Subject: New 12 kV cutout for our overhead lines

Hello,

We supply rural electricity companies and need an outdoor drop-out fuse cutout for pole transformers and branch lines. When the fuse link melts, the fuse carrier must fall open by itself, at least 120 degrees, so that a lineman can see it from the road. We expect to take 50,000 a year.

Ratings are 12 kV, 50 Hz, 100 A continuous and 6.3 kA breaking. It must withstand 75 kV impulse to earth and 85 kV across the open gap. Much of the line runs near the coast, so we want at least 300 mm of creepage from each live end to earth. We now lose too many cutouts to rough transport and thrown stones.

It bolts to the level top of our crossarm bracket with two M12 bolts 36 mm apart. Lines arrive either as lugs for an M10 stud or as bare conductor. It must take removable button-head links to IEEE C37.42, with a 19 mm head and a sheath of up to 11.5 mm, and hold them under a steady pull of no more than 44 N. Please include a 100 A link that melts within 300 s at 200 to 240 A.

Crews open, close and lift out the carrier from the ground, off load, with a hook stick whose prong is 16 mm thick. Opening should take no more than 150 N.

One man carries it up the pole, so keep it under 5 kg. It ships in our 550 x 150 x 300 mm carton.

We aim for a works cost of 35 euros. The maker will be a switchgear firm with presses, machining, welding, plating and assembly, and regular suppliers of castings, forgings, ceramics, plastics, rubber, composites, springs and standard hardware.

Regards,
Purchasing, line equipment

## Design

**What the cutout has to survive**

Three states matter. Closed, it carries 100 A for years in salt fog. On a fault it must contain an arc of up to 6.3 kA, blow it out, then let go of its own contact. Open, it must hold off 85 kV. The hand load is the hook stick, 150 N at the ring.

**Insulator**

Porcelain is the cheap and proven body, but stones and rough transport break it. To stand up to that it needs a thicker trunk. At 50 mm, with similar sheds, it weighs about 1.8 kg, against about 0.95 kg for a glass-fibre rod in silicone. That difference would take the cutout to about 5.2 kg, over the limit. I choose the composite: a 30 mm pultruded rod with 4 mm of silicone over it. A 150 N pull at the ring reaches the insulator mostly through the top contact, about 156 mm beyond the edge of the centre clamp, and bends the rod to at most 150 x 156 / 2651 = 9 MPa.

I earth the insulator at its middle, so each half must stand 75 kV. A plain trunk gives only 129 mm of creepage a side. Five sheds a side, alternately 95 and 78 mm across, bring it to about 350 mm.

Steel caps and a centre sleeve are crimped on the rod, and the silicone is injected over the rod between them in one shot, so no load passes through rubber. Knurled waists in these fittings locate the clamps and keep them from turning.

The mounting strap is bent 15 degrees, so on a level bracket the top of the insulator leans out and the carrier falls away from it. With the strap in its service position the cutout is about 340 mm deep, too much for the carton. A strap fixed for good therefore loses to one on a bolted clamp, which is turned toward the tube for packing and turned back before hanging.

**Letting go when the link melts**

A carrier on a plain fixed hinge would stay gripped by its top contact after the link melts. A trigger at the top would work, but the link's head is clamped there. Its free tail comes out of the open lower end, so the release belongs at the bottom.

The tube therefore stands on a toggle, with a knee 40 mm from the main pivot. When the knee folds 45 degrees, the tube sinks 40 x (cos 57° - cos 102°) = 30 mm. The top nose needs about 25 mm to slide out of its leaves endways. A 30 mm toggle would give only 23 mm and leave its tip between them.

The simplest way to hold the knee is to tie it with the link's tail. The tail would then pass about 21 mm from the knee, and the two knee springs, 550 N·mm each, would load it with 1100 / 21 = 52 N. That breaks the 44 N limit before the tube's weight is counted. So a sprung lever, the flipper, latches the knee, and the tail only holds the flipper. I estimate 26 N in the tail. Once freed, the flipper also pulls the tail down the bore and lengthens the arc.

**Arc tube**

The bore is 14 mm, which clears an 11.5 mm sheath. A liner of wound vulcanised fibre gives off the gas that blows the arc out. The wound glass-epoxy tube round it is 30 mm outside with a 6 mm wall. On a heavy fault the gas also passes the link's head through flutes in the top ferrule and ports in the cap, and bursts a 0.1 mm brass disc, by estimate near 90 bar. At that pressure the hoop stress in the full wall is 9 x (15² + 9²) / (15² - 9²) = 19 MPa. Under the screws' dimples 3 mm of wall is left: 9 x (12² + 9²) / (12² - 9²) = 32 MPa, before the notch raises it.

**Contacts**

At the top, a copper U with two 0.8 mm leaves grips a brass nose. Copper alone would relax, so a 1.3 mm stainless spring backs it. Where they grip, the leaves are 21 mm wide: 100 A / 33.6 mm² = 3.0 A/mm². I estimate 34 N a side, against 22 to 28 N of repulsion at 6.3 kA. The nose is a wedge with flanks at 12 degrees, so greased leaves help to push the freed tube down. A band limits how far the leaves spread, and the wide head of a copper rivet stops the nose.

At the bottom, two sprung copper fingers press on cams of the toggle with about 38 N each. The current therefore need not cross the pivot, which stays a loose bearing. The trunnions are 14 mm across with flats 9 mm apart, and the throats of their hooks are 10.8 mm wide. They pass only within about 10 degrees of fully open, so the carrier cannot jump out when closed, yet it lifts out when hanging.

The ring leaves more than 25 mm clear for the hook. The lifting eye on the toggle leaves 20 mm. The backs of the hinge's hooks slope along the carrier's way out, 10.8 mm from the eye's centre when the carrier hangs open. Full cheeks would cover 7.5 mm of the eye, and the 12.5 mm left would not pass a 16 mm prong.

**Making 50,000 for 35 euros**

The cost aim favours sheet metal. If a die set costs 30,000 euros, five years' output carries it at 0.12 euros a piece. A cast hinge bracket would need machining of its hooks and bolt faces; a 3 mm steel stamping comes out of the die with both, and with folded tabs that stop the falling toggle edgewise. Contacts, terminals, saddles and clamps are stampings too, which asks for generous bend radii and holes kept clear of the bends.

The two ferrules and the toggle combine barrels, lugs, a ring, cams and trunnions that no folding gives. They are investment-cast brass, machined mainly on fits, holes and threads. The cap is turned from bar, because its thread and sealing faces need cutting anyway. End caps are cold extruded. The special rivets are cold headed.

Bolts, nuts, washers, screws and plain rivets are bought standard sizes. The solder plug and the strand for the link's tail are bought too. Line terminals are M10 bolts with a lipped plate that also clamps bare conductor.

**The link**

A 1.5 mm silver wire melts on a fault. On an overload, tin melts at 232 °C and lets the joint part. A thin stainless wire beside the silver takes the tail's pull. The tin carries it too, so its creep at 100 A is to be tested; if it creeps, the soldered length must grow.

**Assembly**

1. Crimp the sleeve and caps on the rod and mould the housing.
2. Weld the strap to its clamp half, plate them, and bolt the clamp on.
3. Build both contact groups on their saddles, then clamp them in the cap waists, lined up in a jig, with the nuts of the U straps tightened to 0.9 N·m.
4. Bond and screw the ferrules to the lined tube. Fit the knee springs, toggle, flipper and its spring.
5. Fit link and cap, draw the tail taut and clamp it. Grease the contacts, hang the carrier in, close it and try the drop on samples.

**Check against the brief**

- Creepage: met, about 350 mm a side against 300. At the lower end the last shed passes 3.5 mm from the live hinge bracket; if water bridged that gap, about 300 mm would remain.
- Impulse: to be tested. The open live ends are over 250 mm apart. To earth it is tighter: the hinge bracket is 114 mm from the centre clamp in a straight line through the sheds, and about 121 mm over them. IEC 60071-2 gives 120 mm of air for 75 kV, so almost nothing is in hand. If the test fails, the insulator must lengthen; the carton has 67 mm to spare.
- 100 A: to be tested for temperature rise. The lower fingers run at 3.5 A/mm², but beside the tail's clamp they narrow to 7 mm each and reach 4.8 A/mm² for a short length.
- 6.3 kA breaking and the disc's burst pressure: to be tested.
- Link melting: to be tested; a heat balance gives 200 to 220 A at 300 s.
- Link fit: met, with an 11.6 mm guide hole, whose tolerance must keep it over 11.5, and a 22.5 mm seat. Pull on the link: 26 N by estimate, to be tested.
- Falling open: the stops allow 135 degrees. The drop itself is to be tested, as dry contacts leave little torque to spare, about 0.45 N·m by estimate against 1.8 N·m greased. Grease is part of the service, but if dry samples stay up, the nose's flanks must be steeper.
- Opening pull: about 65 N greased and 115 N dry by estimate, to be tested.
- M12 bolts at 36 mm, M10 terminals: met. Bare conductor: the bolts leave 25 - 6 - 2.2 - 8.4 = 8.4 mm for it; the buyer's largest size is still to be asked.
- Hook prong: met at the ring and at the lifting eye. When the carrier hangs open, the hinge's cheeks pass 0.8 mm outside the eye's 20 mm hole, so a 16 mm prong goes straight through and stays clear all the way out. The slope leaves 8.6 mm of steel between each trunnion's hole and the back of its hook; lifting out from the ground and the shock of the drop are to be tested.
- Mass: met, 4.35 kg of 5. Carton: met, 483 x 118 x 255 mm in 550 x 150 x 300 with the strap turned in.
- Cost: not costed. Stamping, near-net casting and standard hardware serve it. The insulator and castings must be priced before release.
- Stones and rough transport: not shown; stone hits and drops in the carton are to be tested.
- Coast: the zinc's thickness on the steel isn't set. It must be, and proved in salt fog.

One more trade-off: the open ears of the U straps spring at about 600 N a bolt, so their nuts have a torque limit of their own, far below that of a solid M8 joint. With a friction factor of 0.2, 600 N is reached at 0.2 x 600 x 8 = 960 N·mm, and the limit is 0.9 N·m. Whether that grip stays put through the drop is to be tested with it; if it slips, the straps must be thicker.

design.py (build123d, millimetres) builds the pieces and their assembly, and ends with product, the parts list, where each made piece names the folder of its shop programs. Its other words: bodies: what moves as one, the first standing still; joins: how the copies of a body hold; joints: a tree, each at 0 in the pose drawn; after: joints that move first; holds_by: the pair that keeps a setting, or hand, or load; lifted: off the floor for this move; stops: copies that meet at the end of a range; springs: their two ends; cables: drawn only; order: each copy with the way it comes from, and how far; show: about six seconds of the product at work; stands: false if it is held, hung or bolted down; mounted: what a wall, door or bench holds; comes_out: pulls right out; tube: a soft hose that may be pinched shut; bends: pressed aside as the other moves; in_place: wound, tied or threaded where it sits; yearly: how many are made in a year; spec: the ratings, loads, sizes and flows of such a product; turn: leaves its place by turning; tools: tool points with their payload; harnesses: wires and cables with their ends, holds and runs, cut to length. Part 1 of 2:

FILE: design.py
"""Outdoor drop-out fuse cutout, 12 kV 100 A, lying as packed. In service +x is up, leaning toward the tube."""
from math import cos, radians, sin, tan

from build123d import *


# Insulator
SHED_D, SMALL_SHED_D, SHEDS, FIRST_SHED, SHED_PITCH = 95, 78, 5, 32, 23
SHED_ROOT, SHED_RIM = 6, 2.6
TRUNK_D, TRUNK_L, SEAM, SEAM_TURN = 38, 287, 0.2, 22
END_CAP_D, END_CAP_L, END_CAP_R, SLIT_W, SLIT_L = 40, 45, 4.5, 3, 39
CORE_D, FITTING_BORE, END_CAP_T, SEAL_D, SEAL_L, SLIT_FLOOR = 30, 30.1, 5, 34, 5, 17.8
CAP_WAIST, CENTRE_WAIST, CENTRE_L, RUNNER_W, RUNNER_FLOOR, SEAT_PLAY = 38, 36, 29, 8, 16.3, 0.4
CORE_L = TRUNK_L + 2 * (END_CAP_L - END_CAP_T)
AXIS_Z = SHED_D / 2

# Clamps
M6_HOLE, M8_HOLE, M10_HOLE, M12_HOLE = 6.6, 9, 11, 13
SADDLE_X, SADDLE_RISE, SADDLE_W, SADDLE_L, SADDLE_T, COACH_Y = 164, 34, 30, 118, 2, 45
U_T, U_W, U_L, U_EAR, U_SQUARE = 3, 24, 110, 16, 8.5
CLAMP_T, CLAMP_W, CLAMP_L, CLAMP_GAP, CLAMP_BOLT_Y = 3, 26, 114, 7, 46
CLAMP_R = CENTRE_WAIST / 2 + 0.03  # with room for the zinc
SADDLE_AT = TRUNK_L / 2 + END_CAP_L - SADDLE_X  # from the end of its cap
MOUNT_T, MOUNT_W, MOUNT_BEND, MOUNT_ARM, MOUNT_LEAN = 5, 33, 44, 92, 15

# Upper contact; heights count from the saddle's top
SPRING_T, LEAF_T, PAD_T, PAD_W = 1.3, 0.8, 2, 30
GROOVE_Y, GROOVE_Z, GROOVE_R, GROOVE_FLANK, GROOVE_SLOPE = 18, 76, 6, 9.5, 30
FLARE, FLARE_L, TIP_W, TIP_RIVET = 29, 35, 21, 27
NECK_Y, NECK_RISE = GROOVE_Y - GROOVE_FLANK * sin(radians(GROOVE_SLOPE)), GROOVE_FLANK * cos(radians(GROOVE_SLOPE))
BRACKET_T, BRACKET_W, BRACKET_X = 3, 38, 23
FORK_T, FORK_BEND, HORN_L, HORN_LEAN = 2.5, 127, 25, 65
BAND_T, BAND_H, BAND_L, BAND_GAP = 1.2, 12, 25, 38
RIVET_PITCH, RIVET_D, RIVET_HOLE, RIVET_HEAD = 11.5, 5, 5.1, (8.8, 3)
ANVIL_D, ANVIL_L = 14, 7  # the middle rivet's inner head, which stops the nose
RIVET_Z, FORK_GRIP = GROOVE_Z - GROOVE_R + LEAF_T - 0.1 - ANVIL_D / 2, FORK_T + BRACKET_T + BAND_T
UPPER_PAD_Z = SPRING_T + LEAF_T
BRACKET_Z = UPPER_PAD_Z + 2 * PAD_T
UPPER_STUD, PLATE_T, PLATE_L, PLATE_LIP = 50, 2, 26, 7

# Hinge and lower contact; heights count from the saddle's top
HINGE_T, HINGE_GAP, PIVOT_Z, WEB_AT, WEB_LEAN, WEB_H, LIP_BEND, LIP_L = 3, 40, 42.5, (41, 17), 9, 42, 20, 26
TRUNNION_D, TRUNNION_FLATS, TRUNNION_L, THROAT_ANGLE = 14, 9, 62, 35
RIB_Z, RIB_L, RIB_W, RIB_H = 15, 9, 4, 1
LOWER_STUD, LOWER_DROP = -79, -58
FINGER_T, FINGER_SPAN, FINGER_GAP, FINGER_ROOT, FINGER_R, BACKING_T = 1.5, 38, 19, 33, 8.5, 1.2
STOP_AT, STOP_SLOPE, STOP_L = (-28, -19), 40, 14  # tabs of the cheeks that stop the dropping toggle, from the pivot

# Fuse carrier; lengths count from the tube's mouth
TUBE_D, TUBE_L, TUBE_TILT = 30, 307, 3
TUBE_WALL, LINER_D, BORE = 6, 17.7, 14
FERRULE_D, BEAD_D, SOCKET_D, BLEND_R = 34, 36, 30.25, 2
UPPER_AT, UPPER_L, LOWER_AT, LOWER_L = 287, 39, 5, 27
SOCKET_L = TUBE_L - UPPER_AT
UPPER_SCREWS = [(8, turn) for turn in (45, 135, 225, 315)]  # along the ferrule, round it
LOWER_SCREWS = [(along, turn) for along in (6.5, 19) for turn in (90, 270)]
DIMPLE_D, DIMPLE_DEPTH = 4.2, 3  # the screws' tips set in epoxy here
RING_AT, RING_R, RING_BAR = (18.5, 30), 16, 4.6
THREAD_D, THREAD_PITCH, TAP_DEPTH, SEAT_DEPTH = 24, 1.5, 13.5, 16
SEAT = UPPER_AT + UPPER_L - SEAT_DEPTH
LINK_HOLE = 11.6  # centres an IEEE C37.42 link by its sheath, 11.5 at most
CAP_D, CAP_L, KNURL_END, CAP_NECK_D, CAP_EDGE, CAP_MOUTH_D, CAP_MOUTH_L = 28, 37.5, 29.5, 25, 0.8, 20, 8
PLUG_L, RELIEF_D, RELIEF_W = 15, 21.8, 2.5
CAP_NOSE_D, CAP_NOSE_L = 19, 4  # its flat end clamps a link's head or washer of 19 to 20
FLUTE_SPAN, FLUTE_W, FLUTE_TURN, PORT_W = 26, 7, 45, 6  # arc gas passes round the button, by flutes in the ferrule and ports in the cap
VENT_D, DISC_D, DISC_T, DISC_Z = 11, 13.9, 0.1, 28  # the disc over the vent bursts near 90 bar on a heavy fault
NOSE_R, NOSE_X, NOSE_L, NOSE_TAPER, NOSE_TIP_W = GROOVE_R - LEAF_T, 19, 28, 21, 12
LAND_SLOPE, LAND_AT = 12, NOSE_X - SADDLE_W / 2 + TIP_W  # the leaves bear on the land this far behind the tip
NOSE_W = 2 * (GROOVE_Y - GROOVE_R / cos(radians(GROOVE_SLOPE)) + NOSE_R) + 0.6  # there it spreads them
KNEE_AT, LUG_R, LUG_T, LUG_LEAN = (11, -34), 7, 8, 15
TOGGLE_L, TOGGLE_ANGLE, TOGGLE_W, EAR_GAP, FLIPPER_PIN = 40, 57, 33, 26, (23, 3)
PIN_HEAD, PIN_L = (10.5, 2.5), (TOGGLE_W + EAR_GAP) / 2
PIN_D, PIN_HOLE, PIN_BORE, TENON_D, TENON_HOLE = 7, 7.1, 7.2, 6, 6.1
SWING, FOLD, THROW = 135, 45, 55  # travel of toggle, knee and flipper
CAM_R, CAM_LIFT = 9, 6.5
CUP_D, CUP_DEPTH, CUP_BOSS, CUP_GATE, TAIL_TAP, TAIL_DRILL = 18.5, 3.5, 22, 11, 15, 19  # round the tail's screw
EYE_AT, EYE_D, EYE_BAR, EYE_W = (19, -21), 20, 3, 6  # lifting eye for a hook stick
FLIPPER_T, FLIPPER_W, FLIPPER_BACK, FLIPPER_L, FLIPPER_ANGLE = 1.2, EAR_GAP - 0.6, 6.5, 35, 23.2
KNEE_WIRE_D, KNEE_PITCH, KNEE_COIL_R, FLIPPER_WIRE_D, FLIPPER_PITCH, FLIPPER_COIL_R = 1.8, 2.15, 7, 1.6, 2, 4.75
HUB_D, HUB_L, LATCH_AT, LATCH_RAMP, FLIPPER_HEEL = 11, EAR_GAP - 0.6, 12, 46, 10
FLOOR = -KNEE_COIL_R - KNEE_WIRE_D / 2  # of the toggle's channel

# Button-head fuse link to IEEE C37.42. A fault melts its silver wire; an overload (210 A for 300 s) melts the tin
# that holds both wires in the sleeve, at 232 C, and the flipper draws the joint apart
BUTTON_D, BUTTON_T, SHANK_D, SHANK_L, SLEEVE_D, SLEEVE_L = 19, 2, 8, 14, 7.5, 20
SHEATH_D, SHEATH_L, MELT_GAP, CRIMP_L, TAIL_D, TAIL_FLAT = 10, 130, 24, 5, 5.2, 3.2
ELEMENT_D, STRAIN_D, WIRE_OFFSET, WIRE_PLAY, SLEEVE_BORE, SOLDER_L = 1.5, 1, 1.5, 0.1, 5.5, 6

# Wire springs: a straight length, a turn about the wire, or a bend (angle, radius, pitch)
KNEE_COIL, FLIPPER_COIL = 3 * 360 + 100, 10 * 360 + 119
RIGHT_KNEE_SPRING, LEFT_KNEE_SPRING = (
    [("FEED", 11), ("BEND", KNEE_COIL, KNEE_COIL_R, hand * KNEE_PITCH), ("FEED", 7.8), ("TURN", hand * 90), ("BEND", 90, 3, 0), ("FEED", 1.7)]
    for hand in (1, -1))
FLIPPER_SPRING = [("FEED", 11.3), ("BEND", FLIPPER_COIL, FLIPPER_COIL_R, FLIPPER_PITCH), ("FEED", 13.8)]

# Frames
AXIS = Pos(0, 0, AXIS_Z)
UPPER, LOWER = (AXIS * Pos(x, 0, SADDLE_RISE) for x in (SADDLE_X, -SADDLE_X))
WEB_FRAME = Pos(WEB_AT[0], 0, WEB_AT[1]) * Rot(0, WEB_LEAN, 0)
TOGGLE = LOWER * Pos(0, 0, PIVOT_Z) * Rot(0, -TOGGLE_ANGLE, 0)
KNEE = TOGGLE * Pos(TOGGLE_L, 0, 0)
FLIPPER = TOGGLE * Pos(FLIPPER_PIN[0], 0, FLIPPER_PIN[1]) * Rot(0, -FLIPPER_ANGLE, 0)
TUBE = KNEE * Rot(0, TOGGLE_ANGLE - TUBE_TILT, 0) * Pos(-KNEE_AT[0], 0, -KNEE_AT[1])
NOSE = (TUBE * Pos(UPPER_AT, 0, 0)).inverse() * UPPER * Pos(NOSE_X, 0, GROOVE_Z) * Plane.YZ.location  # its tip, on the ferrule
TIP_RIVETS = [Pos((SADDLE_W - TIP_W) / 2, s * NECK_Y, GROOVE_Z + NECK_RISE) * Rot(-s * FLARE, 0, 0)
              * Pos(0, s * SPRING_T, TIP_RIVET) * Rot(-s * 90, 0, 0) for s in (-1, 1)]
ALONG, ACROSS, FLIP = Rot(0, 90, 0), Rot(90, 0, 0), Rot(180, 0, 0)
ON, UNDER = (Align.CENTER, Align.CENTER, Align.MIN), (Align.CENTER, Align.CENTER, Align.MAX)
INSULATOR = AXIS * Rot(-SEAM_TURN, 0, 0) * ALONG  # rod, sleeve and caps are placed in this frame
ROD, CENTRE = Pos(0, 0, -CORE_L / 2), Rot(0, 0, SEAM_TURN)
END_CAPS = [Rot(0, turn, 0) * Pos(0, 0, -CORE_L / 2 - END_CAP_T) for turn in (180, 0)]


def polar(start, length, angle):
    return start[0] + length * cos(radians(angle)), start[1] + length * sin(radians(angle))


def both_sides(half):
    return [(-p[0], *p[1:]) for p in reversed(half)] + half


def rounded(points):
    """A line through corners (x, y) or (x, y, radius)."""
    with BuildLine() as line:
        at = Vector(points[0])
        for (x, y, *radius), after in zip(points[1:], points[2:]):
            corner = Vector(x, y)
            come, go = (corner - at).normalized(), (Vector(after[:2]) - corner).normalized()
            cut = sum(radius) * tan(radians(come.get_angle(go)) / 2)
            Line(at, corner - come * cut)
            at = corner + go * cut
            if cut:
                TangentArc(corner - come * cut, at, tangent=come)
        Line(at, points[-1])
    return line.wire()


def filled(wire):
    face = Face(wire).clean()
    return face if face.normal_at().Z > 0 else -face


def outline(points):
    start = tuple((Vector(points[0][:2]) + Vector(points[-1][:2])) / 2)
    return filled(rounded([start, *points, start]))


def folded(points, t):
    """The section of a bent strip: one face runs through the points, and the metal lies t to its left."""
    return filled(rounded(points).offset_2d(abs(t), side=Side.LEFT if t > 0 else Side.RIGHT))


def hoop(bore_r, t, length, ear):
    """The section of a strap that arches over the origin, with its ears' undersides at the height ear."""
    def arch(r, top, corner):
        with BuildSketch() as shape:
            with Locations((0, -bore_r)):
                SlotCenterToCenter(2 * bore_r, 2 * r, rotation=90)
            with Locations((0, top)):
                Rectangle(length, 4 * bore_r, align=(Align.CENTER, Align.MAX))
            fillet([v for v in shape.vertices() if abs(v.Y - top) < 0.01 and abs(v.X) < length / 3], corner)
        return shape.sketch
    return arch(bore_r + t, ear + t, 2 * t) - arch(bore_r, ear, 3 * t)


def screw_seats(screws):
    return [Pos(along, 0, 0) * Rot(turn, 0, 0) * Pos(0, 0, BEAD_D / 2) for along, turn in screws]


def make_round(d, length, bore=0):
    with BuildPart() as part:
        Cylinder(d / 2, length, align=ON)
        if bore:
            Hole(bore / 2)
    return part.part


# ---------------------------------------------------------------- insulator and clamps
def make_core_rod():
    return make_round(CORE_D, CORE_L)


def groove(floor, width, reach):
    """The room of a lengthwise groove on the -y side of a fitting."""
    with BuildPart() as part:
        with BuildSketch(Plane.XZ.offset(floor)):
            SlotOverall(2 * reach, width, rotation=90)
        extrude(amount=END_CAP_T)
    return part.part


def make_housing():
    r, start, end = TRUNK_D / 2, CENTRE_L / 2, TRUNK_L / 2
    skin = [(r, start)]
    for k in range(SHEDS):
        rim, z = (SMALL_SHED_D if k % 2 else SHED_D) / 2, FIRST_SHED + k * SHED_PITCH
        skin += [(r, z - SHED_ROOT / 2, 2.5), (rim, z - SHED_RIM / 2, 1.2), (rim, z + SHED_RIM / 2, 1.2), (r, z + SHED_ROOT / 2, 2.5)]
    skin.append((r, end))
    with BuildPart() as part:
        with BuildSketch(Plane.XZ):  # vulcanised into the cap's mouth and over the sleeve's end, it seals the rod
            add(outline(skin + [(SEAL_D / 2, end), (SEAL_D / 2, end + SEAL_L), (CORE_D / 2, end + SEAL_L),
                                (CORE_D / 2, start + SEAL_L), (SEAL_D / 2, start + SEAL_L), (SEAL_D / 2, start)]))
        revolve(axis=Axis.Z)
        with BuildSketch(Plane.YZ):  # the mould's seam
            add([folded(skin, t) for t in (-SEAM, SEAM)])
        extrude(amount=SEAM, both=True)
        for place, d, floor, width, length in ((CENTRE, CENTRE_WAIST, RUNNER_FLOOR, RUNNER_W, CENTRE_L), (Pos(0, 0, end), CAP_WAIST, SLIT_FLOOR, SLIT_W, SLIT_L)):
            add(place * (groove(floor, width, length) & make_round(d - 0.2, length)))  # it fills the fittings' grooves
        mirror(about=Plane.XY)
    return part.part


def make_end_cap():
    r, waist, mouth = END_CAP_D / 2, CAP_WAIST / 2, END_CAP_L - SEAL_L
    low, high = (SADDLE_AT + s * (SADDLE_W + SEAT_PLAY) / 2 for s in (-1, 1))
    with BuildPart() as part:
        with BuildSketch(Plane.XZ):  # the knurled waist places the saddle and keeps it from turning
            add(outline([(0, 0), (r, 0, END_CAP_R), (r, low), (waist, low), (waist, high), (r, high), (r, END_CAP_L), (SEAL_D / 2, END_CAP_L),
                         (SEAL_D / 2, mouth), (FITTING_BORE / 2, mouth), (FITTING_BORE / 2, END_CAP_T), (0, END_CAP_T)]))
        revolve(axis=Axis.Z)
        add(Pos(0, 0, END_CAP_L) * groove(SLIT_FLOOR, SLIT_W, SLIT_L), mode=Mode.SUBTRACT)
    return part.part


def make_centre_sleeve():
    # Crimped on the rod; the clamp sits in its knurled waist
    seat, collar = (CLAMP_W + SEAT_PLAY) / 2, CENTRE_L / 2
    with BuildPart() as part:
        with BuildSketch(Plane.ZX):
            add(outline(both_sides([(seat, CENTRE_WAIST / 2), (seat, TRUNK_D / 2), (collar, TRUNK_D / 2), (collar, SEAL_D / 2),
                                    (collar + SEAL_L, SEAL_D / 2), (collar + SEAL_L, FITTING_BORE / 2)])))
        revolve(axis=Axis.Z)
        add(groove(RUNNER_FLOOR, RUNNER_W, CENTRE_L), mode=Mode.SUBTRACT)
    return part.part


def make_saddle():
    with BuildPart() as part:
        with BuildSketch(Plane.XZ):
            add(folded(both_sides([(SADDLE_W / 2, 0, 2 * SADDLE_T), (SADDLE_W / 2, -SADDLE_RISE)]), -SADDLE_T))
        extrude(amount=SADDLE_L / 2, both=True)
        with BuildSketch(Plane.YZ):
            add(outline(both_sides([(46, -22, 3), (SADDLE_L / 2, -11, 3), (SADDLE_L / 2, 1)])))
            with Locations((0, -SADDLE_RISE)):
                Circle(CAP_WAIST / 2, mode=Mode.SUBTRACT)
        extrude(amount=SADDLE_W, both=True, mode=Mode.INTERSECT)
        with GridLocations(0, COACH_Y, 1, 3):
            Hole(M8_HOLE / 2)
    return part.part


def make_u_strap():
    with BuildPart() as part:
        with BuildSketch(Plane.YZ):
            add(hoop(CAP_WAIST / 2, U_T, U_L, -U_EAR - U_T))
        extrude(amount=U_W / 2, both=True)
        with GridLocations(0, 2 * COACH_Y, 1, 2):  # for the square necks of DIN 603 M8 bolts
            Box(U_SQUARE, U_SQUARE, END_CAP_D, mode=Mode.SUBTRACT)
    return part.part


def make_clamp_half():
    with BuildPart() as part:
        with BuildSketch(Plane.YZ):
            add(hoop(CLAMP_R, CLAMP_T, CLAMP_L, CLAMP_GAP / 2))
        extrude(amount=CLAMP_W / 2, both=True)
        with GridLocations(0, 2 * CLAMP_BOLT_Y, 1, 2):
            Hole(M6_HOLE / 2)
    return part.part


def make_mounting_strap():
    bend = (MOUNT_T / 2, MOUNT_BEND)
    arm = Plane(Pos(bend[0], 0, bend[1]) * Rot(0, -MOUNT_LEAN, 0) * Plane.YZ.location)
    with BuildPart() as part:
        with BuildSketch(Plane.XZ):
            add(folded([(bend[0], 0), (*bend, 3 * MOUNT_T), polar(bend, MOUNT_ARM + 1, 90 + MOUNT_LEAN)], MOUNT_T))
        extrude(amount=MOUNT_W / 2, both=True)
        Cylinder(CLAMP_R + CLAMP_T, CLAMP_W, rotation=(0, 90, 0), mode=Mode.SUBTRACT)
        with BuildSketch(arm):
            with Locations((0, MOUNT_ARM)):
                Rectangle(2 * MOUNT_W, 20)
            with Locations((0, MOUNT_ARM - 24)):
                Circle(24, mode=Mode.SUBTRACT)
            with Locations((0, 35)):  # hole and slot for the crossarm's M12 bolts
                Circle(M12_HOLE / 2)
            with Locations((0, 71)):
                SlotOverall(18, M12_HOLE, rotation=90)
        extrude(amount=2 * MOUNT_T, both=True, mode=Mode.SUBTRACT)
    return part.part


# ---------------------------------------------------------------- upper contact
def upper_leaves(t):
    """A U whose legs close in to a groove for the nose, and flare to lead it in."""
    neck = (NECK_Y, GROOVE_Z + NECK_RISE)
    leg = [(30, SPRING_T, 8), (30, 18, 9), (19, 41, 10.5), (NECK_Y, GROOVE_Z - NECK_RISE, 8.5), (GROOVE_Y, GROOVE_Z, GROOVE_R),
           (*neck, 8.5), polar(neck, FLARE_L, 90 - FLARE)]
    with BuildPart() as part:
        with BuildSketch(Plane.YZ):
            add(folded(both_sides(leg), t))
        extrude(amount=SADDLE_W / 2, both=True)
        with BuildSketch(Plane.XZ):
            back, tip = -SADDLE_W / 2, SADDLE_W / 2 - TIP_W
            Polygon((back, 48), (tip, 60), (tip, FORK_BEND), (back, FORK_BEND), align=None)
        extrude(amount=SADDLE_L / 2, both=True, mode=Mode.SUBTRACT)
        Hole(M8_HOLE / 2)
        with Locations(TIP_RIVETS):
            Hole(4.1 / 2, 3)
    return part.part


def make_upper_contact():
    return upper_leaves(LEAF_T)


def make_upper_spring():
    return upper_leaves(-SPRING_T)


def make_upper_terminal():
    """The copper pad; its steel stiffener has the same outline."""
    with BuildPart() as part:
        with BuildSketch():
            with Locations((-SADDLE_W / 2, 0)):
                RectangleRounded(UPPER_STUD + (SADDLE_W + PLATE_L) / 2, PAD_W, 2, align=(Align.MIN, Align.CENTER))
        extrude(amount=PAD_T)
        Hole(M8_HOLE / 2)
        with Locations((UPPER_STUD, 0)):
            Hole(M10_HOLE / 2)
    return part.part


def make_clamp_plate():
    lip = PAD_W / 2 + PLATE_T
    with BuildPart() as part:
        with BuildSketch(Plane.YZ):
            add(folded(both_sides([(lip, 0, PLATE_T), (lip, PLATE_LIP)]), -PLATE_T))
        extrude(amount=PLATE_L / 2, both=True)
        Hole(M10_HOLE / 2)
    return part.part


def make_upper_bracket():
    with BuildPart() as part:
        with BuildSketch(Plane.XZ):
            add(folded([(-SADDLE_W / 2, BRACKET_Z), (BRACKET_X, BRACKET_Z, 2 * BRACKET_T), (BRACKET_X, RIVET_Z + ANVIL_D / 2)], BRACKET_T))
        extrude(amount=BRACKET_W / 2, both=True)
        Hole(M8_HOLE / 2)
        with Locations(Pos(BRACKET_X, 0, RIVET_Z) * ALONG), GridLocations(0, RIVET_PITCH, 1, 3):
            Hole(RIVET_HOLE / 2)
    return part.part


def make_fork():
    bend = (0, FORK_BEND)
    tip = polar(bend, HORN_L, 90 - HORN_LEAN)
    horns = Plane(Pos(0, 0, FORK_BEND) * Rot(0, HORN_LEAN, 0) * Plane.YZ.location)
    outer, inner, neck = 36, 26, FORK_BEND - 6
    with BuildPart() as part:
        with BuildSketch(Plane.XZ):
            add(folded([(0, RIVET_Z - 8), (*bend, 8), tip], -FORK_T))
        extrude(amount=SADDLE_L / 2, both=True)
        with BuildSketch(Plane.YZ):
            add(outline(both_sides([(15, RIVET_Z - 8, 2), (39, 96, 3), (outer, neck), (outer, tip[1] + 1), (inner, tip[1] + 1), (inner, neck), (12, 86, 16)])))
        extrude(amount=HORN_L, mode=Mode.INTERSECT)
        split(bisect_by=Plane(horns.from_local_coords((0, 6)), z_dir=-horns.y_dir))
        with BuildSketch(horns):
            add(outline([(inner, 6), (outer, 6), (outer + 10, HORN_L, 4), (inner + 10, HORN_L, 4)]))
            mirror(about=Plane.YZ)
        extrude(amount=FORK_T)
        with Locations(Pos(0, 0, RIVET_Z) * ALONG), GridLocations(0, RIVET_PITCH, 1, 3):
            Hole(RIVET_HOLE / 2)
    return part.part


def make_band():
    with BuildPart() as part:
        with BuildSketch(Plane.YZ):
            add(folded(both_sides([(BAND_GAP / 2, -BAND_T, BAND_T), (BAND_GAP / 2, -BAND_L)]), BAND_T))
        extrude(amount=BAND_H / 2, both=True)
        with GridLocations(0, RIVET_PITCH, 1, 3):
            Hole(RIVET_HOLE / 2)
    return part.part


def make_band_rivet():
    with BuildPart() as part:
        add(dome(*RIVET_HEAD))
        Cylinder(RIVET_D / 2, FORK_GRIP, align=UNDER)
        with Locations((0, 0, -FORK_GRIP)):
            Cylinder(ANVIL_D / 2, ANVIL_L, align=UNDER)
    return part.part


# ---------------------------------------------------------------- hinge and lower contact
def hinge_folds():
    side, bend = HINGE_GAP / 2 + HINGE_T, 2 * HINGE_T
    root = polar(WEB_AT, bend, 180 - WEB_LEAN)
    top = polar(root, WEB_H - 3, 90 - WEB_LEAN)
    throat = [polar((0, PIVOT_Z), TRUNNION_FLATS / 2 + 0.9, THROAT_ANGLE + turn) for turn in (-90, 90)]
    stop = Plane(Pos(STOP_AT[0], 0, PIVOT_Z + STOP_AT[1]) * Rot(0, STOP_SLOPE, 0) * Plane.YZ.location)
    stop_root = polar((STOP_AT[0], PIVOT_Z + STOP_AT[1]), bend, 90 - STOP_SLOPE)
    lip = Plane(WEB_FRAME * Pos(0, 0, WEB_H) * Rot(0, -LIP_BEND, 0) * Plane.YZ.location)
    with BuildPart() as part:
        with BuildSketch(Plane.XZ.offset(-side)):  # hooked cheek; its sloping back clears the open carrier's lifting eye
            add(outline([(-15, bend), (19, bend), (19, bend + 5, 3), polar(root, 3, 180 - WEB_LEAN), root, top,
                         (*polar(top, 3, 180 - WEB_LEAN), 1.2), (41, 69, 2), (32, 69, 4), (29, 56),
                         (*polar(throat[0], 25, THROAT_ANGLE), 3), *throat, (*polar(throat[1], 22, THROAT_ANGLE), 4),
                         (5, 65, 4), (-20, 48, 10), (*polar(stop_root, -5, -STOP_SLOPE), 4),
                         (*polar(stop_root, STOP_L + HINGE_T, -STOP_SLOPE), 1.5), (-15, bend + 4, 3)]))
            with Locations((0, PIVOT_Z)):
                Circle(TRUNNION_D / 2 + 0.15, mode=Mode.SUBTRACT)
        extrude(amount=HINGE_T)
        with BuildSketch(stop):  # the stop takes the blow edgewise; its bend needs a notch at each end
            add(folded([(EAR_GAP / 2 + 0.6, 0), (side, 0, bend), (side, bend + 1)], HINGE_T))
        extrude(amount=STOP_L)
        with BuildSketch(Plane.YZ.offset(-15)):  # foot
            add(folded([(HINGE_GAP / 2, bend + 1), (HINGE_GAP / 2, 0, bend), (SADDLE_L / 2, 0)], HINGE_T))
        extrude(amount=34)
        with Locations((0, COACH_Y)):
            Hole(M8_HOLE / 2)
        mirror(about=Plane.XZ)
        with BuildSketch(Plane(WEB_FRAME * Rot(0, 0, 90))):  # web
            add(folded(both_sides([(side, 0, bend), (side, bend + 1)]), HINGE_T))
        extrude(amount=WEB_H - 3)
        with BuildSketch(Plane(WEB_FRAME * Plane.XZ.location)):
            add(folded([(0, 0), (0, WEB_H, 10), polar((0, WEB_H), 2, 90 + LIP_BEND)], HINGE_T))
        extrude(amount=side - bend, both=True)
        with BuildSketch(lip):  # notched lead-in lip, open at its corners to the cheeks
            add(outline(both_sides([(side, 2, 1.2), (side, 10, 10), (side + 5, LIP_L, 8)])))
            with Locations((0, LIP_L + 2)):
                Circle(14, mode=Mode.SUBTRACT)
        extrude(amount=-HINGE_T)
    return part.part


def make_hinge_bracket():
    with BuildPart() as part:
        add(hinge_folds())
        for cheek in (Plane.XZ, Plane.XZ.rotated((0, 0, 180))):  # an embossed rib; it ends short of the foot's bend
            for y, mode in ((HINGE_GAP / 2 + HINGE_T, Mode.ADD), (HINGE_GAP / 2, Mode.SUBTRACT)):
                with BuildSketch(cheek.offset(y)), Locations((0, RIB_Z)):
                    RectangleRounded(RIB_W + 2 * RIB_H, RIB_L + 2 * RIB_H, RIB_W / 3 + RIB_H)
                extrude(amount=RIB_H, taper=45, mode=mode)
    return part.part


def lower_pad(t):
    with BuildPart() as part:
        with BuildSketch(Plane.XZ):  # the slope leaves the open carrier's flipper room to let its horn by
            add(folded([(LOWER_STUD - PLATE_L / 2, LOWER_DROP), (-57, LOWER_DROP, 4), (-57, -35, 6), (-20, PAD_T, 6), (SADDLE_W / 2, PAD_T)], t))
        extrude(amount=PAD_W / 2, both=True)
        Hole(M8_HOLE / 2)
        with Locations((LOWER_STUD, 0)):
            Hole(M10_HOLE / 2)
    return part.part


def make_lower_terminal():
    return lower_pad(PAD_T)


def make_lower_stiffener():
    return lower_pad(-PAD_T)


def lower_fingers(t):
    # Two fingers bear on the toggle's cams and urge it open; the cams of an open carrier clear them
    base, top = 2 * PAD_T + FINGER_T, PIVOT_Z - CAM_R - CAM_LIFT * cos(radians(TOGGLE_ANGLE)) - FINGER_T
    with BuildPart() as part:
        with BuildSketch(Plane.XZ):
            add(folded([(-1, top), (FINGER_ROOT, top, FINGER_R), (FINGER_ROOT, base, FINGER_R), (-SADDLE_W / 2, base)], t))
        extrude(amount=FINGER_SPAN / 2, both=True)
        with BuildSketch(Plane.XY):
            with Locations((13, 0)):
                RectangleRounded(SADDLE_W, FINGER_GAP, 3, align=(Align.MIN, Align.CENTER))
        extrude(amount=PIVOT_Z, mode=Mode.SUBTRACT)
        with BuildSketch(Plane.XY.offset(2 * base)):  # the tail's cup swings between their tips
            add(outline(both_sides([(11, -CUP_BOSS / 2 - 1), (18, -FINGER_GAP / 2), (18, FINGER_GAP / 2), (11, CUP_BOSS / 2 + 1)])))
        extrude(amount=PIVOT_Z, mode=Mode.SUBTRACT)
        Hole(M8_HOLE / 2)
    return part.part


def make_lower_contact():
    return lower_fingers(FINGER_T)


def make_lower_spring():
    return lower_fingers(-BACKING_T)


# ---------------------------------------------------------------- fuse carrier
TUBE_SCREWS = [Pos(at, 0, 0) * seat for at, screws in ((UPPER_AT, UPPER_SCREWS), (LOWER_AT, LOWER_SCREWS)) for seat in screw_seats(screws)]


def make_fuse_tube():
    with BuildPart() as part:
        with BuildSketch(Plane.YZ):
            Circle(TUBE_D / 2)
            Circle(TUBE_D / 2 - TUBE_WALL, mode=Mode.SUBTRACT)
        extrude(amount=TUBE_L)
        with Locations(TUBE_SCREWS):
            Hole(DIMPLE_D / 2, (BEAD_D - TUBE_D) / 2 + DIMPLE_DEPTH)
    return part.part


def make_liner():
    return make_round(LINER_D, TUBE_L, BORE)


def ferrule_body(length, shoulder, screws):
    """A solid barrel along x with a low boss under each screw."""
    with BuildPart() as part:
        with BuildSketch():
            add(outline([(0, 0), (length, 0), (length, FERRULE_D / 2, shoulder), (0, FERRULE_D / 2)]))
        revolve(axis=Axis.X)
        with Locations(screw_seats(screws)):
            Cone(5.5, 3, 2.5, align=UNDER)
    return part.part


def bead(at):
    with BuildPart() as part:
        with BuildSketch():
            add(outline([(at, 0), (at + 3, 0), (at + 3, BEAD_D / 2, 0.8), (at, BEAD_D / 2, 0.8)]))
        revolve(axis=Axis.X)
    return part.part


def upper_ferrule_casting():
    with BuildPart() as part:
        add([ferrule_body(UPPER_L, 3, UPPER_SCREWS), bead(0)])
        with BuildLine(Plane.XZ) as ring:  # pull ring for a hook stick
            arc = CenterArc(RING_AT, RING_R, 255, -233)
            PolarLine(arc @ 1, 15, direction=arc % 1)
        with BuildSketch(Plane(arc @ 0, z_dir=arc % 0)):
            Circle(RING_BAR / 2)
        sweep(path=ring.wire())
        with Locations(Pos(UPPER_L - 8, 0, 13) * Rot(0, 32, 0)):
            Cylinder(RING_BAR / 2 - 0.3, 13.5, align=ON)
        fillet(part.edges(Select.NEW).filter_by_position(Axis.Z, 0, BEAD_D / 2), BLEND_R)
        with BuildSketch(Plane.XZ):  # arm
            add(outline([(18, -12), (33, -12), (29, -50), (22, -50)]))
        extrude(amount=LUG_T / 2, both=True)
        fillet(part.edges(Select.NEW), BLEND_R)
        # The nose is a wedge in the leaves' grooves, so that they help to push the unlatched tube down
        for back in (NOSE_L, NOSE_TAPER, 0):
            with BuildSketch(Plane(NOSE).offset(-back)):
                SlotOverall(NOSE_W + 2 * (back - LAND_AT) * tan(radians(LAND_SLOPE)) if back else NOSE_TIP_W, 2 * NOSE_R)
        loft(ruled=True)
        split(bisect_by=Plane.YZ.offset(NOSE.position.X - 0.3), keep=Keep.BOTTOM)  # the gate is ground off square
    return part.part


def flutes():
    with BuildPart() as part:
        with BuildSketch(Plane.YZ):
            with PolarLocations(0, 2, FLUTE_TURN, 180):
                RectangleRounded(FLUTE_SPAN, FLUTE_W, 1.5)
        extrude(amount=UPPER_L - TAP_DEPTH + 1)
    return part.part


def make_upper_ferrule():
    with BuildPart() as part:
        add(upper_ferrule_casting())
        add(flutes(), mode=Mode.SUBTRACT)
        with Locations(ALONG * FLIP):
            CounterBoreHole(LINK_HOLE / 2, SOCKET_D / 2, SOCKET_L)
        with Locations(up(ALONG, UPPER_L)):
            Hole(THREAD_D / 2, TAP_DEPTH)
            Hole((THREAD_D - THREAD_PITCH) / 2, SEAT_DEPTH)
        with Locations(screw_seats(UPPER_SCREWS)):
            Hole(3 / 2, 4)
    return part.part


def lower_ferrule_casting():
    knee = (KNEE_AT[0] - LOWER_AT, KNEE_AT[1])
    with BuildPart() as part:
        add([ferrule_body(LOWER_L, 0, LOWER_SCREWS), bead(LOWER_L - 3)])
        with BuildSketch(Plane.XZ):  # lug
            with Locations(polar(knee, 12, 90 - LUG_LEAN)):
                SlotCenterToCenter(24, 2 * LUG_R, rotation=90 - LUG_LEAN)
            Polygon((12, -28), (23, -15), (12, -15), align=None)
            with Locations(Pos(knee) * Rot(0, 0, TOGGLE_ANGLE - TUBE_TILT)):  # heel that stops the knee
                add(outline([(0, 0), (-3, 4), (-9, -2, 3), (-9, FLOOR, 1), (-4, FLOOR, 1)]))
                with Locations(Pos(FLIPPER_PIN[0] - TOGGLE_L, FLIPPER_PIN[1]) * Rot(0, 0, FLIPPER_ANGLE)):  # horn that the flipper latches
                    low, top = (polar((LATCH_AT - 0.05, FLIPPER_BACK), s, 90 + LATCH_RAMP) for s in (-3, 3.7))
                    add(outline([(9, -7), (19, -7), (*low, 3), (*top, 1), (6.5, top[1], 1)]))
        extrude(amount=LUG_T / 2, both=True)
        fillet(part.edges(Select.NEW), BLEND_R)
        with Locations(Pos(knee[0], 0, knee[1]) * ACROSS):  # hubs carry the springs and keep the rivet in shear
            Cylinder(HUB_D / 2, HUB_L)
    return part.part


def make_lower_ferrule():
    with BuildPart() as part:
        add(lower_ferrule_casting())
        with Locations(ALONG):
            Hole(SOCKET_D / 2)
        with Locations(screw_seats(LOWER_SCREWS)):
            Hole(3 / 2, 4)
        with Locations(Pos(KNEE_AT[0] - LOWER_AT, 0, KNEE_AT[1]) * ACROSS):
            Hole(PIN_BORE / 2)
    return part.part


def make_cap():
    nose, root, screw, grip, neck = (d / 2 for d in (CAP_NOSE_D, RELIEF_D, THREAD_D, CAP_D, CAP_NECK_D))
    with BuildPart() as part:
        with BuildSketch(Plane.XZ):
            Polygon((0, 0), (nose, 0), (nose, CAP_NOSE_L), (root, CAP_NOSE_L), (screw, CAP_NOSE_L + screw - root), (screw, PLUG_L - RELIEF_W),
                    (root, PLUG_L - RELIEF_W), (root, PLUG_L), (grip, PLUG_L), (grip, KNURL_END), (neck, KNURL_END + grip - neck),
                    (neck, CAP_L - CAP_EDGE), (neck - CAP_EDGE, CAP_L), (0, CAP_L), align=None)
        revolve(axis=Axis.Z)
        Hole(BORE / 2, DISC_Z)
        with PolarLocations(0, 2, 0, 180):  # ports
            Box(THREAD_D, PORT_W, CAP_NOSE_L, align=ON, mode=Mode.SUBTRACT)
        with Locations((0, 0, CAP_L)):
            CounterBoreHole(VENT_D / 2, CAP_MOUTH_D / 2, CAP_MOUTH_L)
        with BuildSketch():  # straight knurl
            with PolarLocations(grip, 56):
                Rectangle(0.45, 0.45, rotation=45)
        extrude(amount=CAP_L, mode=Mode.SUBTRACT)
    return part.part


def make_relief_disc():
    return make_round(DISC_D, DISC_T)


def toggle_casting():
    hub, edge = HINGE_GAP / 2 - 0.5, (TOGGLE_L + 0.5, FLOOR)
    folded_lug = 90 - LUG_LEAN - TOGGLE_ANGLE + TUBE_TILT - FOLD
    step = FLIPPER_PIN[1] + Vector(-FLIPPER_HEEL, FLIPPER_BACK).rotate(Axis.Z, FLIPPER_ANGLE + THROW).Y
    peak, notch = (Vector(polar(STOP_AT, s, 90 - STOP_SLOPE)).rotate(Axis.Z, -TOGGLE_ANGLE - SWING) for s in (-1, HINGE_T + 1.5))
    with BuildPart() as part:
        with BuildSketch(Plane.XZ):  # the ears' shoulders land on the hinge's stops, which press the trunnions into their hooks
            add(outline([(0, FLOOR - 3), (TOGGLE_L + 8, FLOOR - 3, 9), (TOGGLE_L + 8, 6, 7), (peak.X, peak.Y, 1.5), (notch.X, notch.Y, 1.5),
                         (CUP_GATE, CAM_R), (0, CAM_R)]))
        extrude(amount=TOGGLE_W / 2, both=True)
        with BuildSketch(Plane.XZ):  # thick web under the lug's heel
            add(outline([(16, FLOOR), (28, FLOOR - 6, 10), (TOGGLE_L + 5, FLOOR - 6, 1), (TOGGLE_L + 5, FLOOR)]))
        extrude(amount=EAR_GAP / 2, both=True)
        with BuildSketch(Plane.XZ), Locations(EYE_AT):
            Circle(EYE_D / 2 + EYE_BAR)
            Rectangle(EYE_D + 2 * EYE_BAR, FLOOR - EYE_AT[1], align=(Align.CENTER, Align.MIN))
        extrude(amount=EYE_W / 2, both=True)
        with Locations(Plane.XZ), Locations(EYE_AT):
            Hole(EYE_D / 2)
        with BuildSketch(Plane.XZ):  # channel; its step stops the flipper, its bevel the folded lug
            add(outline([(10, 15), (10, step), (16, step), (16, FLOOR), edge, polar(edge, 25, folded_lug), (60, 15)]))
        extrude(amount=EAR_GAP / 2, both=True, mode=Mode.SUBTRACT)
        with BuildSketch(Plane.XZ):  # cams
            with Locations((0, -CAM_LIFT / 2)):
                SlotCenterToCenter(CAM_LIFT, 2 * CAM_R, rotation=90)
        extrude(amount=hub, both=True)
        with BuildSketch():  # boss for the tail's cup, with a gate toward the flipper
            Circle(CUP_BOSS / 2)
            with Locations((CAM_R - 2, 0)):
                Rectangle(CUP_GATE, CUP_GATE, align=(Align.MIN, Align.CENTER), mode=Mode.SUBTRACT)
        extrude(amount=CAM_R + CUP_DEPTH)
        with BuildSketch(Plane.XZ):  # the flats pass the hooks' throats only with the tube hanging open
            Circle(TRUNNION_D / 2)
            Rectangle(2 * TRUNNION_D, TRUNNION_FLATS, rotation=THROAT_ANGLE - SWING - TOGGLE_ANGLE, mode=Mode.INTERSECT)
        extrude(amount=TRUNNION_L / 2, both=True)
    return part.part


def make_toggle():
    with BuildPart() as part:
        add(toggle_casting())
        with Locations(Plane.XZ.offset(TOGGLE_W / 2)), Locations((TOGGLE_L, 0), FLIPPER_PIN):
            CounterBoreHole(TENON_HOLE / 2, PIN_HOLE / 2, TOGGLE_W / 2)
        with Locations((0, 0, CAM_R)):
            Cylinder(CUP_D / 2, CUP_DEPTH, align=ON, mode=Mode.SUBTRACT)
            CounterBoreHole(5 / 2, 6 / 2, TAIL_TAP, TAIL_DRILL)
    return part.part


def make_pivot_rivet():
    # The tenon is spun over the far ear, which the shoulder holds off the hubs
    with BuildPart() as part:
        add([dome(*PIN_HEAD), Pos(0, 0, -TOGGLE_W) * FLIP * dome(*PIN_HEAD)])
        Cylinder(TENON_D / 2, TOGGLE_W, align=UNDER)
        with Locations((0, 0, -TOGGLE_W)):
            Cylinder(PIN_D / 2, PIN_L, align=ON)
    return part.part


def make_flipper():
    back, bend = FLIPPER_BACK + FLIPPER_T, 2 * FLIPPER_T
    knee = (FLIPPER_L, FLIPPER_BACK)
    with BuildPart() as part:
        with BuildSketch(Plane.YZ):  # the ears run on as flanges past the latch
            add(folded(both_sides([(FLIPPER_W / 2, back, bend), (FLIPPER_W / 2, -7)]), -FLIPPER_T))
        extrude(amount=FLIPPER_L, both=True)
        with BuildSketch(Plane.XZ):
            add(outline([(-6, back), (-6, -6, 5), (5, -6, 5), (8, 1, 3), (30, 2, 2), (30, back)]))
        extrude(amount=FLIPPER_W, both=True, mode=Mode.INTERSECT)
        with BuildSketch(Plane.XZ):  # tongue
            add(folded([(-FLIPPER_HEEL, FLIPPER_BACK), (*knee, 4), polar(knee, 11, 45)], FLIPPER_T))
        extrude(amount=7.5, both=True)
        with Locations(Pos(knee[0], 0, knee[1]) * Rot(0, -45, 0) * Pos(10.5, 0, 0)):  # notch for the tail
            Hole(3, 3)
        with Locations((LATCH_AT, 0, 0)):  # latch window
            Box(7.5, LUG_T + 1.6, 2 * back, align=(Align.MAX, Align.CENTER, Align.MIN), mode=Mode.SUBTRACT)
        with Locations(ACROSS):
            Hole(PIN_BORE / 2)
    return part.part


def wire_spring(moves, d):
    """The wire starts along x and bends toward y."""
    at, edges = Location(), []
    for word, size, *coil in moves:
        if word == "FEED":
            edges.append(at * Edge.make_line((0, 0, 0), (size, 0, 0)))
            at *= Pos(size, 0, 0)
        elif word == "TURN":
            at *= Rot(size, 0, 0)
        else:
            r, pitch = coil
            arcs = size // 20
            for n in range(arcs):
                rise = pitch * size / 360 / (arcs - 1) / (1 if 0 < n < arcs - 1 else 2)
                at *= Pos(0, r, rise) * Rot(0, 0, size / arcs) * Pos(0, -r, 0)
                edges.append(Edge.make_tangent_arc(edges[-1] @ 1, edges[-1] % 1, at.position))
    with BuildPart() as part:
        with BuildSketch(Plane.YZ):
            Circle(d / 2)
        sweep(path=Wire(edges))
    return part.part


def make_right_knee_spring():
    return wire_spring(RIGHT_KNEE_SPRING, KNEE_WIRE_D)


def make_left_knee_spring():
    return wire_spring(LEFT_KNEE_SPRING, KNEE_WIRE_D)


def make_flipper_spring():
    return wire_spring(FLIPPER_SPRING, FLIPPER_WIRE_D)


# ---------------------------------------------------------------- fuse link
LINK_WIRES = [(WIRE_OFFSET, ELEMENT_D), (-WIRE_OFFSET, STRAIN_D)]


def make_link_button():
    with BuildPart() as part:
        with BuildSketch(Plane.XZ):
            add(outline([(0, -SHANK_L), (SHANK_D / 2, -SHANK_L, 0.5), (SHANK_D / 2, 0, 0.5), (BUTTON_D / 2, 0, 0.5), (BUTTON_D / 2, BUTTON_T, 0.5), (0, BUTTON_T)]))
        revolve(axis=Axis.Z)
        for y, d in LINK_WIRES:
            with Locations(Pos(0, y, -SHANK_L) * FLIP):
                Hole((d + WIRE_PLAY) / 2, CRIMP_L)
    return part.part


def make_link_sleeve():
    return make_round(SLEEVE_D, SLEEVE_L, SLEEVE_BORE)


def make_solder_plug():
    with BuildPart() as part:
        Cylinder(SLEEVE_BORE / 2 - 0.02, SOLDER_L, align=UNDER)
        for y, d in LINK_WIRES:
            with Locations((0, y)):
                Hole(d / 2, CRIMP_L)
    return part.part


def make_fuse_wire():
    return make_round(ELEMENT_D, MELT_GAP + 2 * CRIMP_L)


def make_strain_wire():
    return make_round(STRAIN_D, MELT_GAP + 2 * CRIMP_L)


def make_sheath():
    return make_round(SHEATH_D, SHEATH_L, SHANK_D + 0.2)


def make_tail_turn():
    """The tail's end, wrapped round its screw and pressed flat."""
    with BuildPart() as part:
        add(make_round(WASHER[6][0], TAIL_FLAT, WASHER[6][2]))
        fillet(part.edges().filter_by(GeomType.CIRCLE), 1.2)
    return part.part


# ---------------------------------------------------------------- standard parts
HEX = {6: (10, 4, 5.2), 8: (13, 5.3, 6.8), 10: (16, 6.4, 8.4)}  # across flats, head, nut
WASHER = {6: (18, 1.4, 6.2), 8: (16, 1.6, 8.4)}  # outside, thickness, bore; the conical M6 is pressed flat
LOCK = {6: (11.8, 1.6, 6.1), 8: (14.8, 2, 8.1), 10: (18.1, 2.2, 10.2)}


def hexagon(flats, height):
    corner = flats / 2 / cos(radians(30))
    with BuildPart() as part:
        Cylinder(corner + 0.1, height, align=ON)
        chamfer(part.edges().filter_by(GeomType.CIRCLE), corner + 0.15 - flats / 2)
        with BuildSketch():
            RegularPolygon(corner, 6)
        extrude(amount=height, mode=Mode.INTERSECT)
    return part.part


def shank(d, length):
    with BuildPart() as part:
        Cylinder(d / 2, length, align=UNDER)
        chamfer(part.edges().sort_by(Axis.Z)[0], min(0.6, 0.12 * d))
    return part.part


def make_bolt(d, length):
    return hexagon(*HEX[d][:2]) + shank(d, length)


def make_nut(d):
    return hexagon(HEX[d][0], HEX[d][2]) - Cylinder(d / 2, 3 * d)


def make_lock_washer(d):
    return make_round(*LOCK[d]) - Pos(d, 0, LOCK[d][1] / 2) * Box(2 * d, 0.8, d, rotation=(20, 0, 0))


def make_coach_bolt():
    with BuildPart() as part:
        add([dome(20, 4.4), shank(8, 45)])
        Box(8, 8, 5, align=UNDER)
    return part.part


def make_pan_screw():
    with BuildPart() as part:
        Cylinder(2.8, 2.4, align=ON)
        fillet(part.edges().sort_by(Axis.Z)[-1], 1.3)
        with Locations(Pos(0, 0, 2.4), Pos(0, 0, 2.4) * Rot(0, 0, 90)):
            Box(2.8, 0.6, 2.6, mode=Mode.SUBTRACT)
        add(shank(3, 5))
    return part.part


def dome(d, height):
    r = (d * d / 4 + height * height) / (2 * height)
    with BuildPart() as part:
        with Locations((0, 0, height - r)):
            Sphere(r)
        split(bisect_by=Plane.XY)
    return part.part


def make_rivet(d, grip):
    head = dome(1.75 * d, 0.6 * d)
    return head + Cylinder(d / 2, grip, align=UNDER) + Pos(0, 0, -grip) * FLIP * head


def up(place, height):
    return place * Pos(0, 0, height)

# Faces on which washers and nuts bear
COACH_SEATS = [end * Pos(0, y, z) for end, z in ((UPPER, 0), (LOWER, HINGE_T)) for y in (-COACH_Y, COACH_Y)]
CLAMP_SEATS = [AXIS * Pos(0, y, CLAMP_GAP / 2 + CLAMP_T) for y in (-CLAMP_BOLT_Y, CLAMP_BOLT_Y)]
STUD_SEATS = [UPPER * Pos(UPPER_STUD, 0, BRACKET_Z), LOWER * Pos(LOWER_STUD, 0, LOWER_DROP + PAD_T + PLATE_T)]
STACK_SEATS = [up(UPPER, BRACKET_Z + BRACKET_T), up(LOWER, 2 * PAD_T + FINGER_T + BACKING_T)]
LINK = TUBE * Pos(SEAT, 0, 0) * ALONG
SLEEVE = up(LINK, -SHANK_L - MELT_GAP)
TAIL_SEAT = up(TOGGLE, CAM_R)
KNEE_WIRES = [KNEE * ACROSS * Pos(-11, -KNEE_COIL_R, s * (LUG_T / 2 + 0.95 + KNEE_PITCH * KNEE_COIL / 360)) for s in (-1, 1)]
FLIPPER_WIRE = FLIPPER * Rot(-90, 0, 0) * Rot(0, 0, -123) * Pos(-FLIPPER_SPRING[0][1], -FLIPPER_COIL_R, -FLIPPER_PITCH * FLIPPER_COIL / 720)

if __name__ == "__main__":
    end_cap, saddle, u_strap, clamp_half, plate, pad = (
        make_end_cap(), make_saddle(), make_u_strap(), make_clamp_half(), make_clamp_plate(), make_upper_terminal())
    nut, lock = ({d: make(d) for d in HEX} for make in (make_nut, make_lock_washer))
    washer = {d: make_round(*size) for d, size in WASHER.items()}
    fork_rivet, fork_face = make_rivet(RIVET_D, FORK_GRIP), UPPER * Pos(BRACKET_X + FORK_T, 0, RIVET_Z) * ALONG
    assembly = Compound(children=[
        INSULATOR * ROD * make_core_rod(),  # Core rod
        INSULATOR * make_housing(),  # Housing
        *[INSULATOR * place * end_cap for place in END_CAPS],  # End cap
        INSULATOR * CENTRE * make_centre_sleeve(),  # Centre sleeve
        *[place * clamp_half for place in (AXIS, AXIS * FLIP)],  # Clamp half
        AXIS * make_mounting_strap(),  # Mounting strap
        *[up(seat, -CLAMP_GAP - 2 * CLAMP_T) * FLIP * make_bolt(6, 25) for seat in CLAMP_SEATS],  # Clamp bolt
        *[seat * lock[6] for seat in CLAMP_SEATS],  # Lock washer M6
        *[up(seat, LOCK[6][1]) * nut[6] for seat in CLAMP_SEATS],  # Nut M6
        *[end * saddle for end in (UPPER, LOWER)],  # Saddle
        *[up(end, -SADDLE_RISE) * FLIP * u_strap for end in (UPPER, LOWER)],  # U strap
        *[end * Pos(0, y, U_EAR - SADDLE_RISE) * FLIP * make_coach_bolt() for end in (UPPER, LOWER) for y in (-COACH_Y, COACH_Y)],  # Coach bolt
        *[seat * washer[8] for seat in COACH_SEATS + STACK_SEATS],  # Washer M8
        *[up(seat, WASHER[8][1]) * lock[8] for seat in COACH_SEATS + STACK_SEATS],  # Lock washer M8
        *[up(seat, WASHER[8][1] + LOCK[8][1]) * nut[8] for seat in COACH_SEATS],  # Nut M8
        *[up(end, -SADDLE_T) * FLIP * nut[8] for end in (UPPER, LOWER)],  # Nut M8
        up(STACK_SEATS[0], WASHER[8][1] + LOCK[8][1]) * make_bolt(8, 25),  # Upper bolt
        up(STACK_SEATS[1], WASHER[8][1] + LOCK[8][1]) * make_bolt(8, 25),  # Lower bolt
        UPPER * make_upper_spring(),  # Upper spring
        UPPER * make_upper_contact(),  # Upper contact
        *[UPPER * place * make_rivet(4, UPPER_PAD_Z) for place in TIP_RIVETS],  # Tip rivet
        up(UPPER, UPPER_PAD_Z) * pad,  # Upper terminal
        up(UPPER, UPPER_PAD_Z + PAD_T) * pad,  # Upper stiffener
        UPPER * make_upper_bracket(),  # Upper bracket
        UPPER * Pos(BRACKET_X, 0, 0) * make_fork(),  # Fork
        up(fork_face, -FORK_T - BRACKET_T) * make_band(),  # Band
        *[fork_face * Pos(0, y, 0) * fork_rivet for y in (-RIVET_PITCH, RIVET_PITCH)],  # Fork rivet
        fork_face * make_band_rivet(),  # Band rivet
        LOWER * make_hinge_bracket(),  # Hinge bracket
        LOWER * make_lower_stiffener(),  # Lower stiffener
        LOWER * make_lower_terminal(),  # Lower terminal
        LOWER * make_lower_contact(),  # Lower contact
        LOWER * make_lower_spring(),  # Lower spring
        up(STUD_SEATS[0], -2 * PAD_T) * plate,  # Clamp plate-1
        up(STUD_SEATS[1], -PLATE_T) * FLIP * plate,  # Clamp plate-2
        *[up(seat, -2 * PAD_T - PLATE_T) * FLIP * make_bolt(10, 25) for seat in STUD_SEATS],  # Terminal bolt
        *[seat * lock[10] for seat in STUD_SEATS],  # Lock washer M10
        *[up(seat, LOCK[10][1]) * nut[10] for seat in STUD_SEATS],  # Nut M10
        TUBE * make_fuse_tube(),  # Fuse tube
        TUBE * ALONG * make_liner(),  # Liner
        TUBE * Pos(UPPER_AT, 0, 0) * make_upper_ferrule(),  # Upper ferrule
        TUBE * Pos(LOWER_AT, 0, 0) * make_lower_ferrule(),  # Lower ferrule
        *[TUBE * seat * make_pan_screw() for seat in TUBE_SCREWS],  # Ferrule screw
        up(LINK, BUTTON_T) * Rot(0, 0, FLUTE_TURN) * make_cap(),  # Cap
        up(LINK, BUTTON_T + DISC_Z - DISC_T) * make_relief_disc(),  # Relief disc
        LINK * make_link_button(),  # Link button
        SLEEVE * Pos(0, WIRE_OFFSET, -CRIMP_L) * make_fuse_wire(),  # Fuse wire
        SLEEVE * Pos(0, -WIRE_OFFSET, -CRIMP_L) * make_strain_wire(),  # Strain wire
        SLEEVE * make_solder_plug(),  # Solder plug
        up(SLEEVE, -SLEEVE_L) * make_link_sleeve(),  # Link sleeve
        up(LINK, -SHEATH_L - 1) * make_sheath(),  # Sheath
        TOGGLE * make_toggle(),  # Toggle
        FLIPPER * make_flipper(),  # Flipper
        *[up(pivot * ACROSS * FLIP, TOGGLE_W / 2) * make_pivot_rivet() for pivot in (KNEE, FLIPPER)],  # Pivot rivet
        KNEE_WIRES[0] * make_right_knee_spring(),  # Right knee spring
        KNEE_WIRES[1] * make_left_knee_spring(),  # Left knee spring
        FLIPPER_WIRE * make_flipper_spring(),  # Flipper spring
        TAIL_SEAT * make_tail_turn(),  # Tail turn
        up(TAIL_SEAT, TAIL_FLAT) * washer[6],  # Tail washer
        up(TAIL_SEAT, TAIL_FLAT + WASHER[6][1]) * make_bolt(6, 16),  # Tail screw
    ])


def point(place, *offset):
    return list((place * Pos(*offset)).position)


def way(place, *direction):
    return list((place * Pos(*direction)).position - place.position)


def put(name, numbers=(1,), come=None, travel=40):
    step = {"put": [name] if name[0] == "@" else [f"{name}-{n}" for n in numbers]}
    return {**step, "from": come, "travel": travel} if come else step


def made(material, finish, *names):
    return {name: {"folder": name.lower().replace(" ", "_"), "material": material, "finish": finish} for name in names}


def thread(male, d, pitch, start, end):
    return {"male": male, "d": d, "pitch": pitch, "from": start, "to": end}


TOP, BELOW, RIGHT, LEFT, FRONT = [0, 0, 1], [0, 0, -1], [1, 0, 0], [-1, 0, 0], [0, -1, 0]
CAP_WAY, MOUTH_WAY, BACK_WAY = way(TUBE, 1, 0, 0), way(TUBE, -1, 0, 0), way(TOGGLE, 0, 0, 1)
TIE = [(TUBE * Rot(turn, 0, 0) * Pos(21 + 6.5 * cos(radians(turn)), 0, BEAD_D / 2), 0.4 * sin(radians(turn))) for turn in range(90, -91, -45)]
FLICKED, PARTED = 24, 46  # how far the tail is drawn by the flipper, and by flipper and knee
KNEE_SPRINGS = "Right knee spring", "Left knee spring"
FITTINGS = "End cap-1", "End cap-2", "Centre sleeve-1"
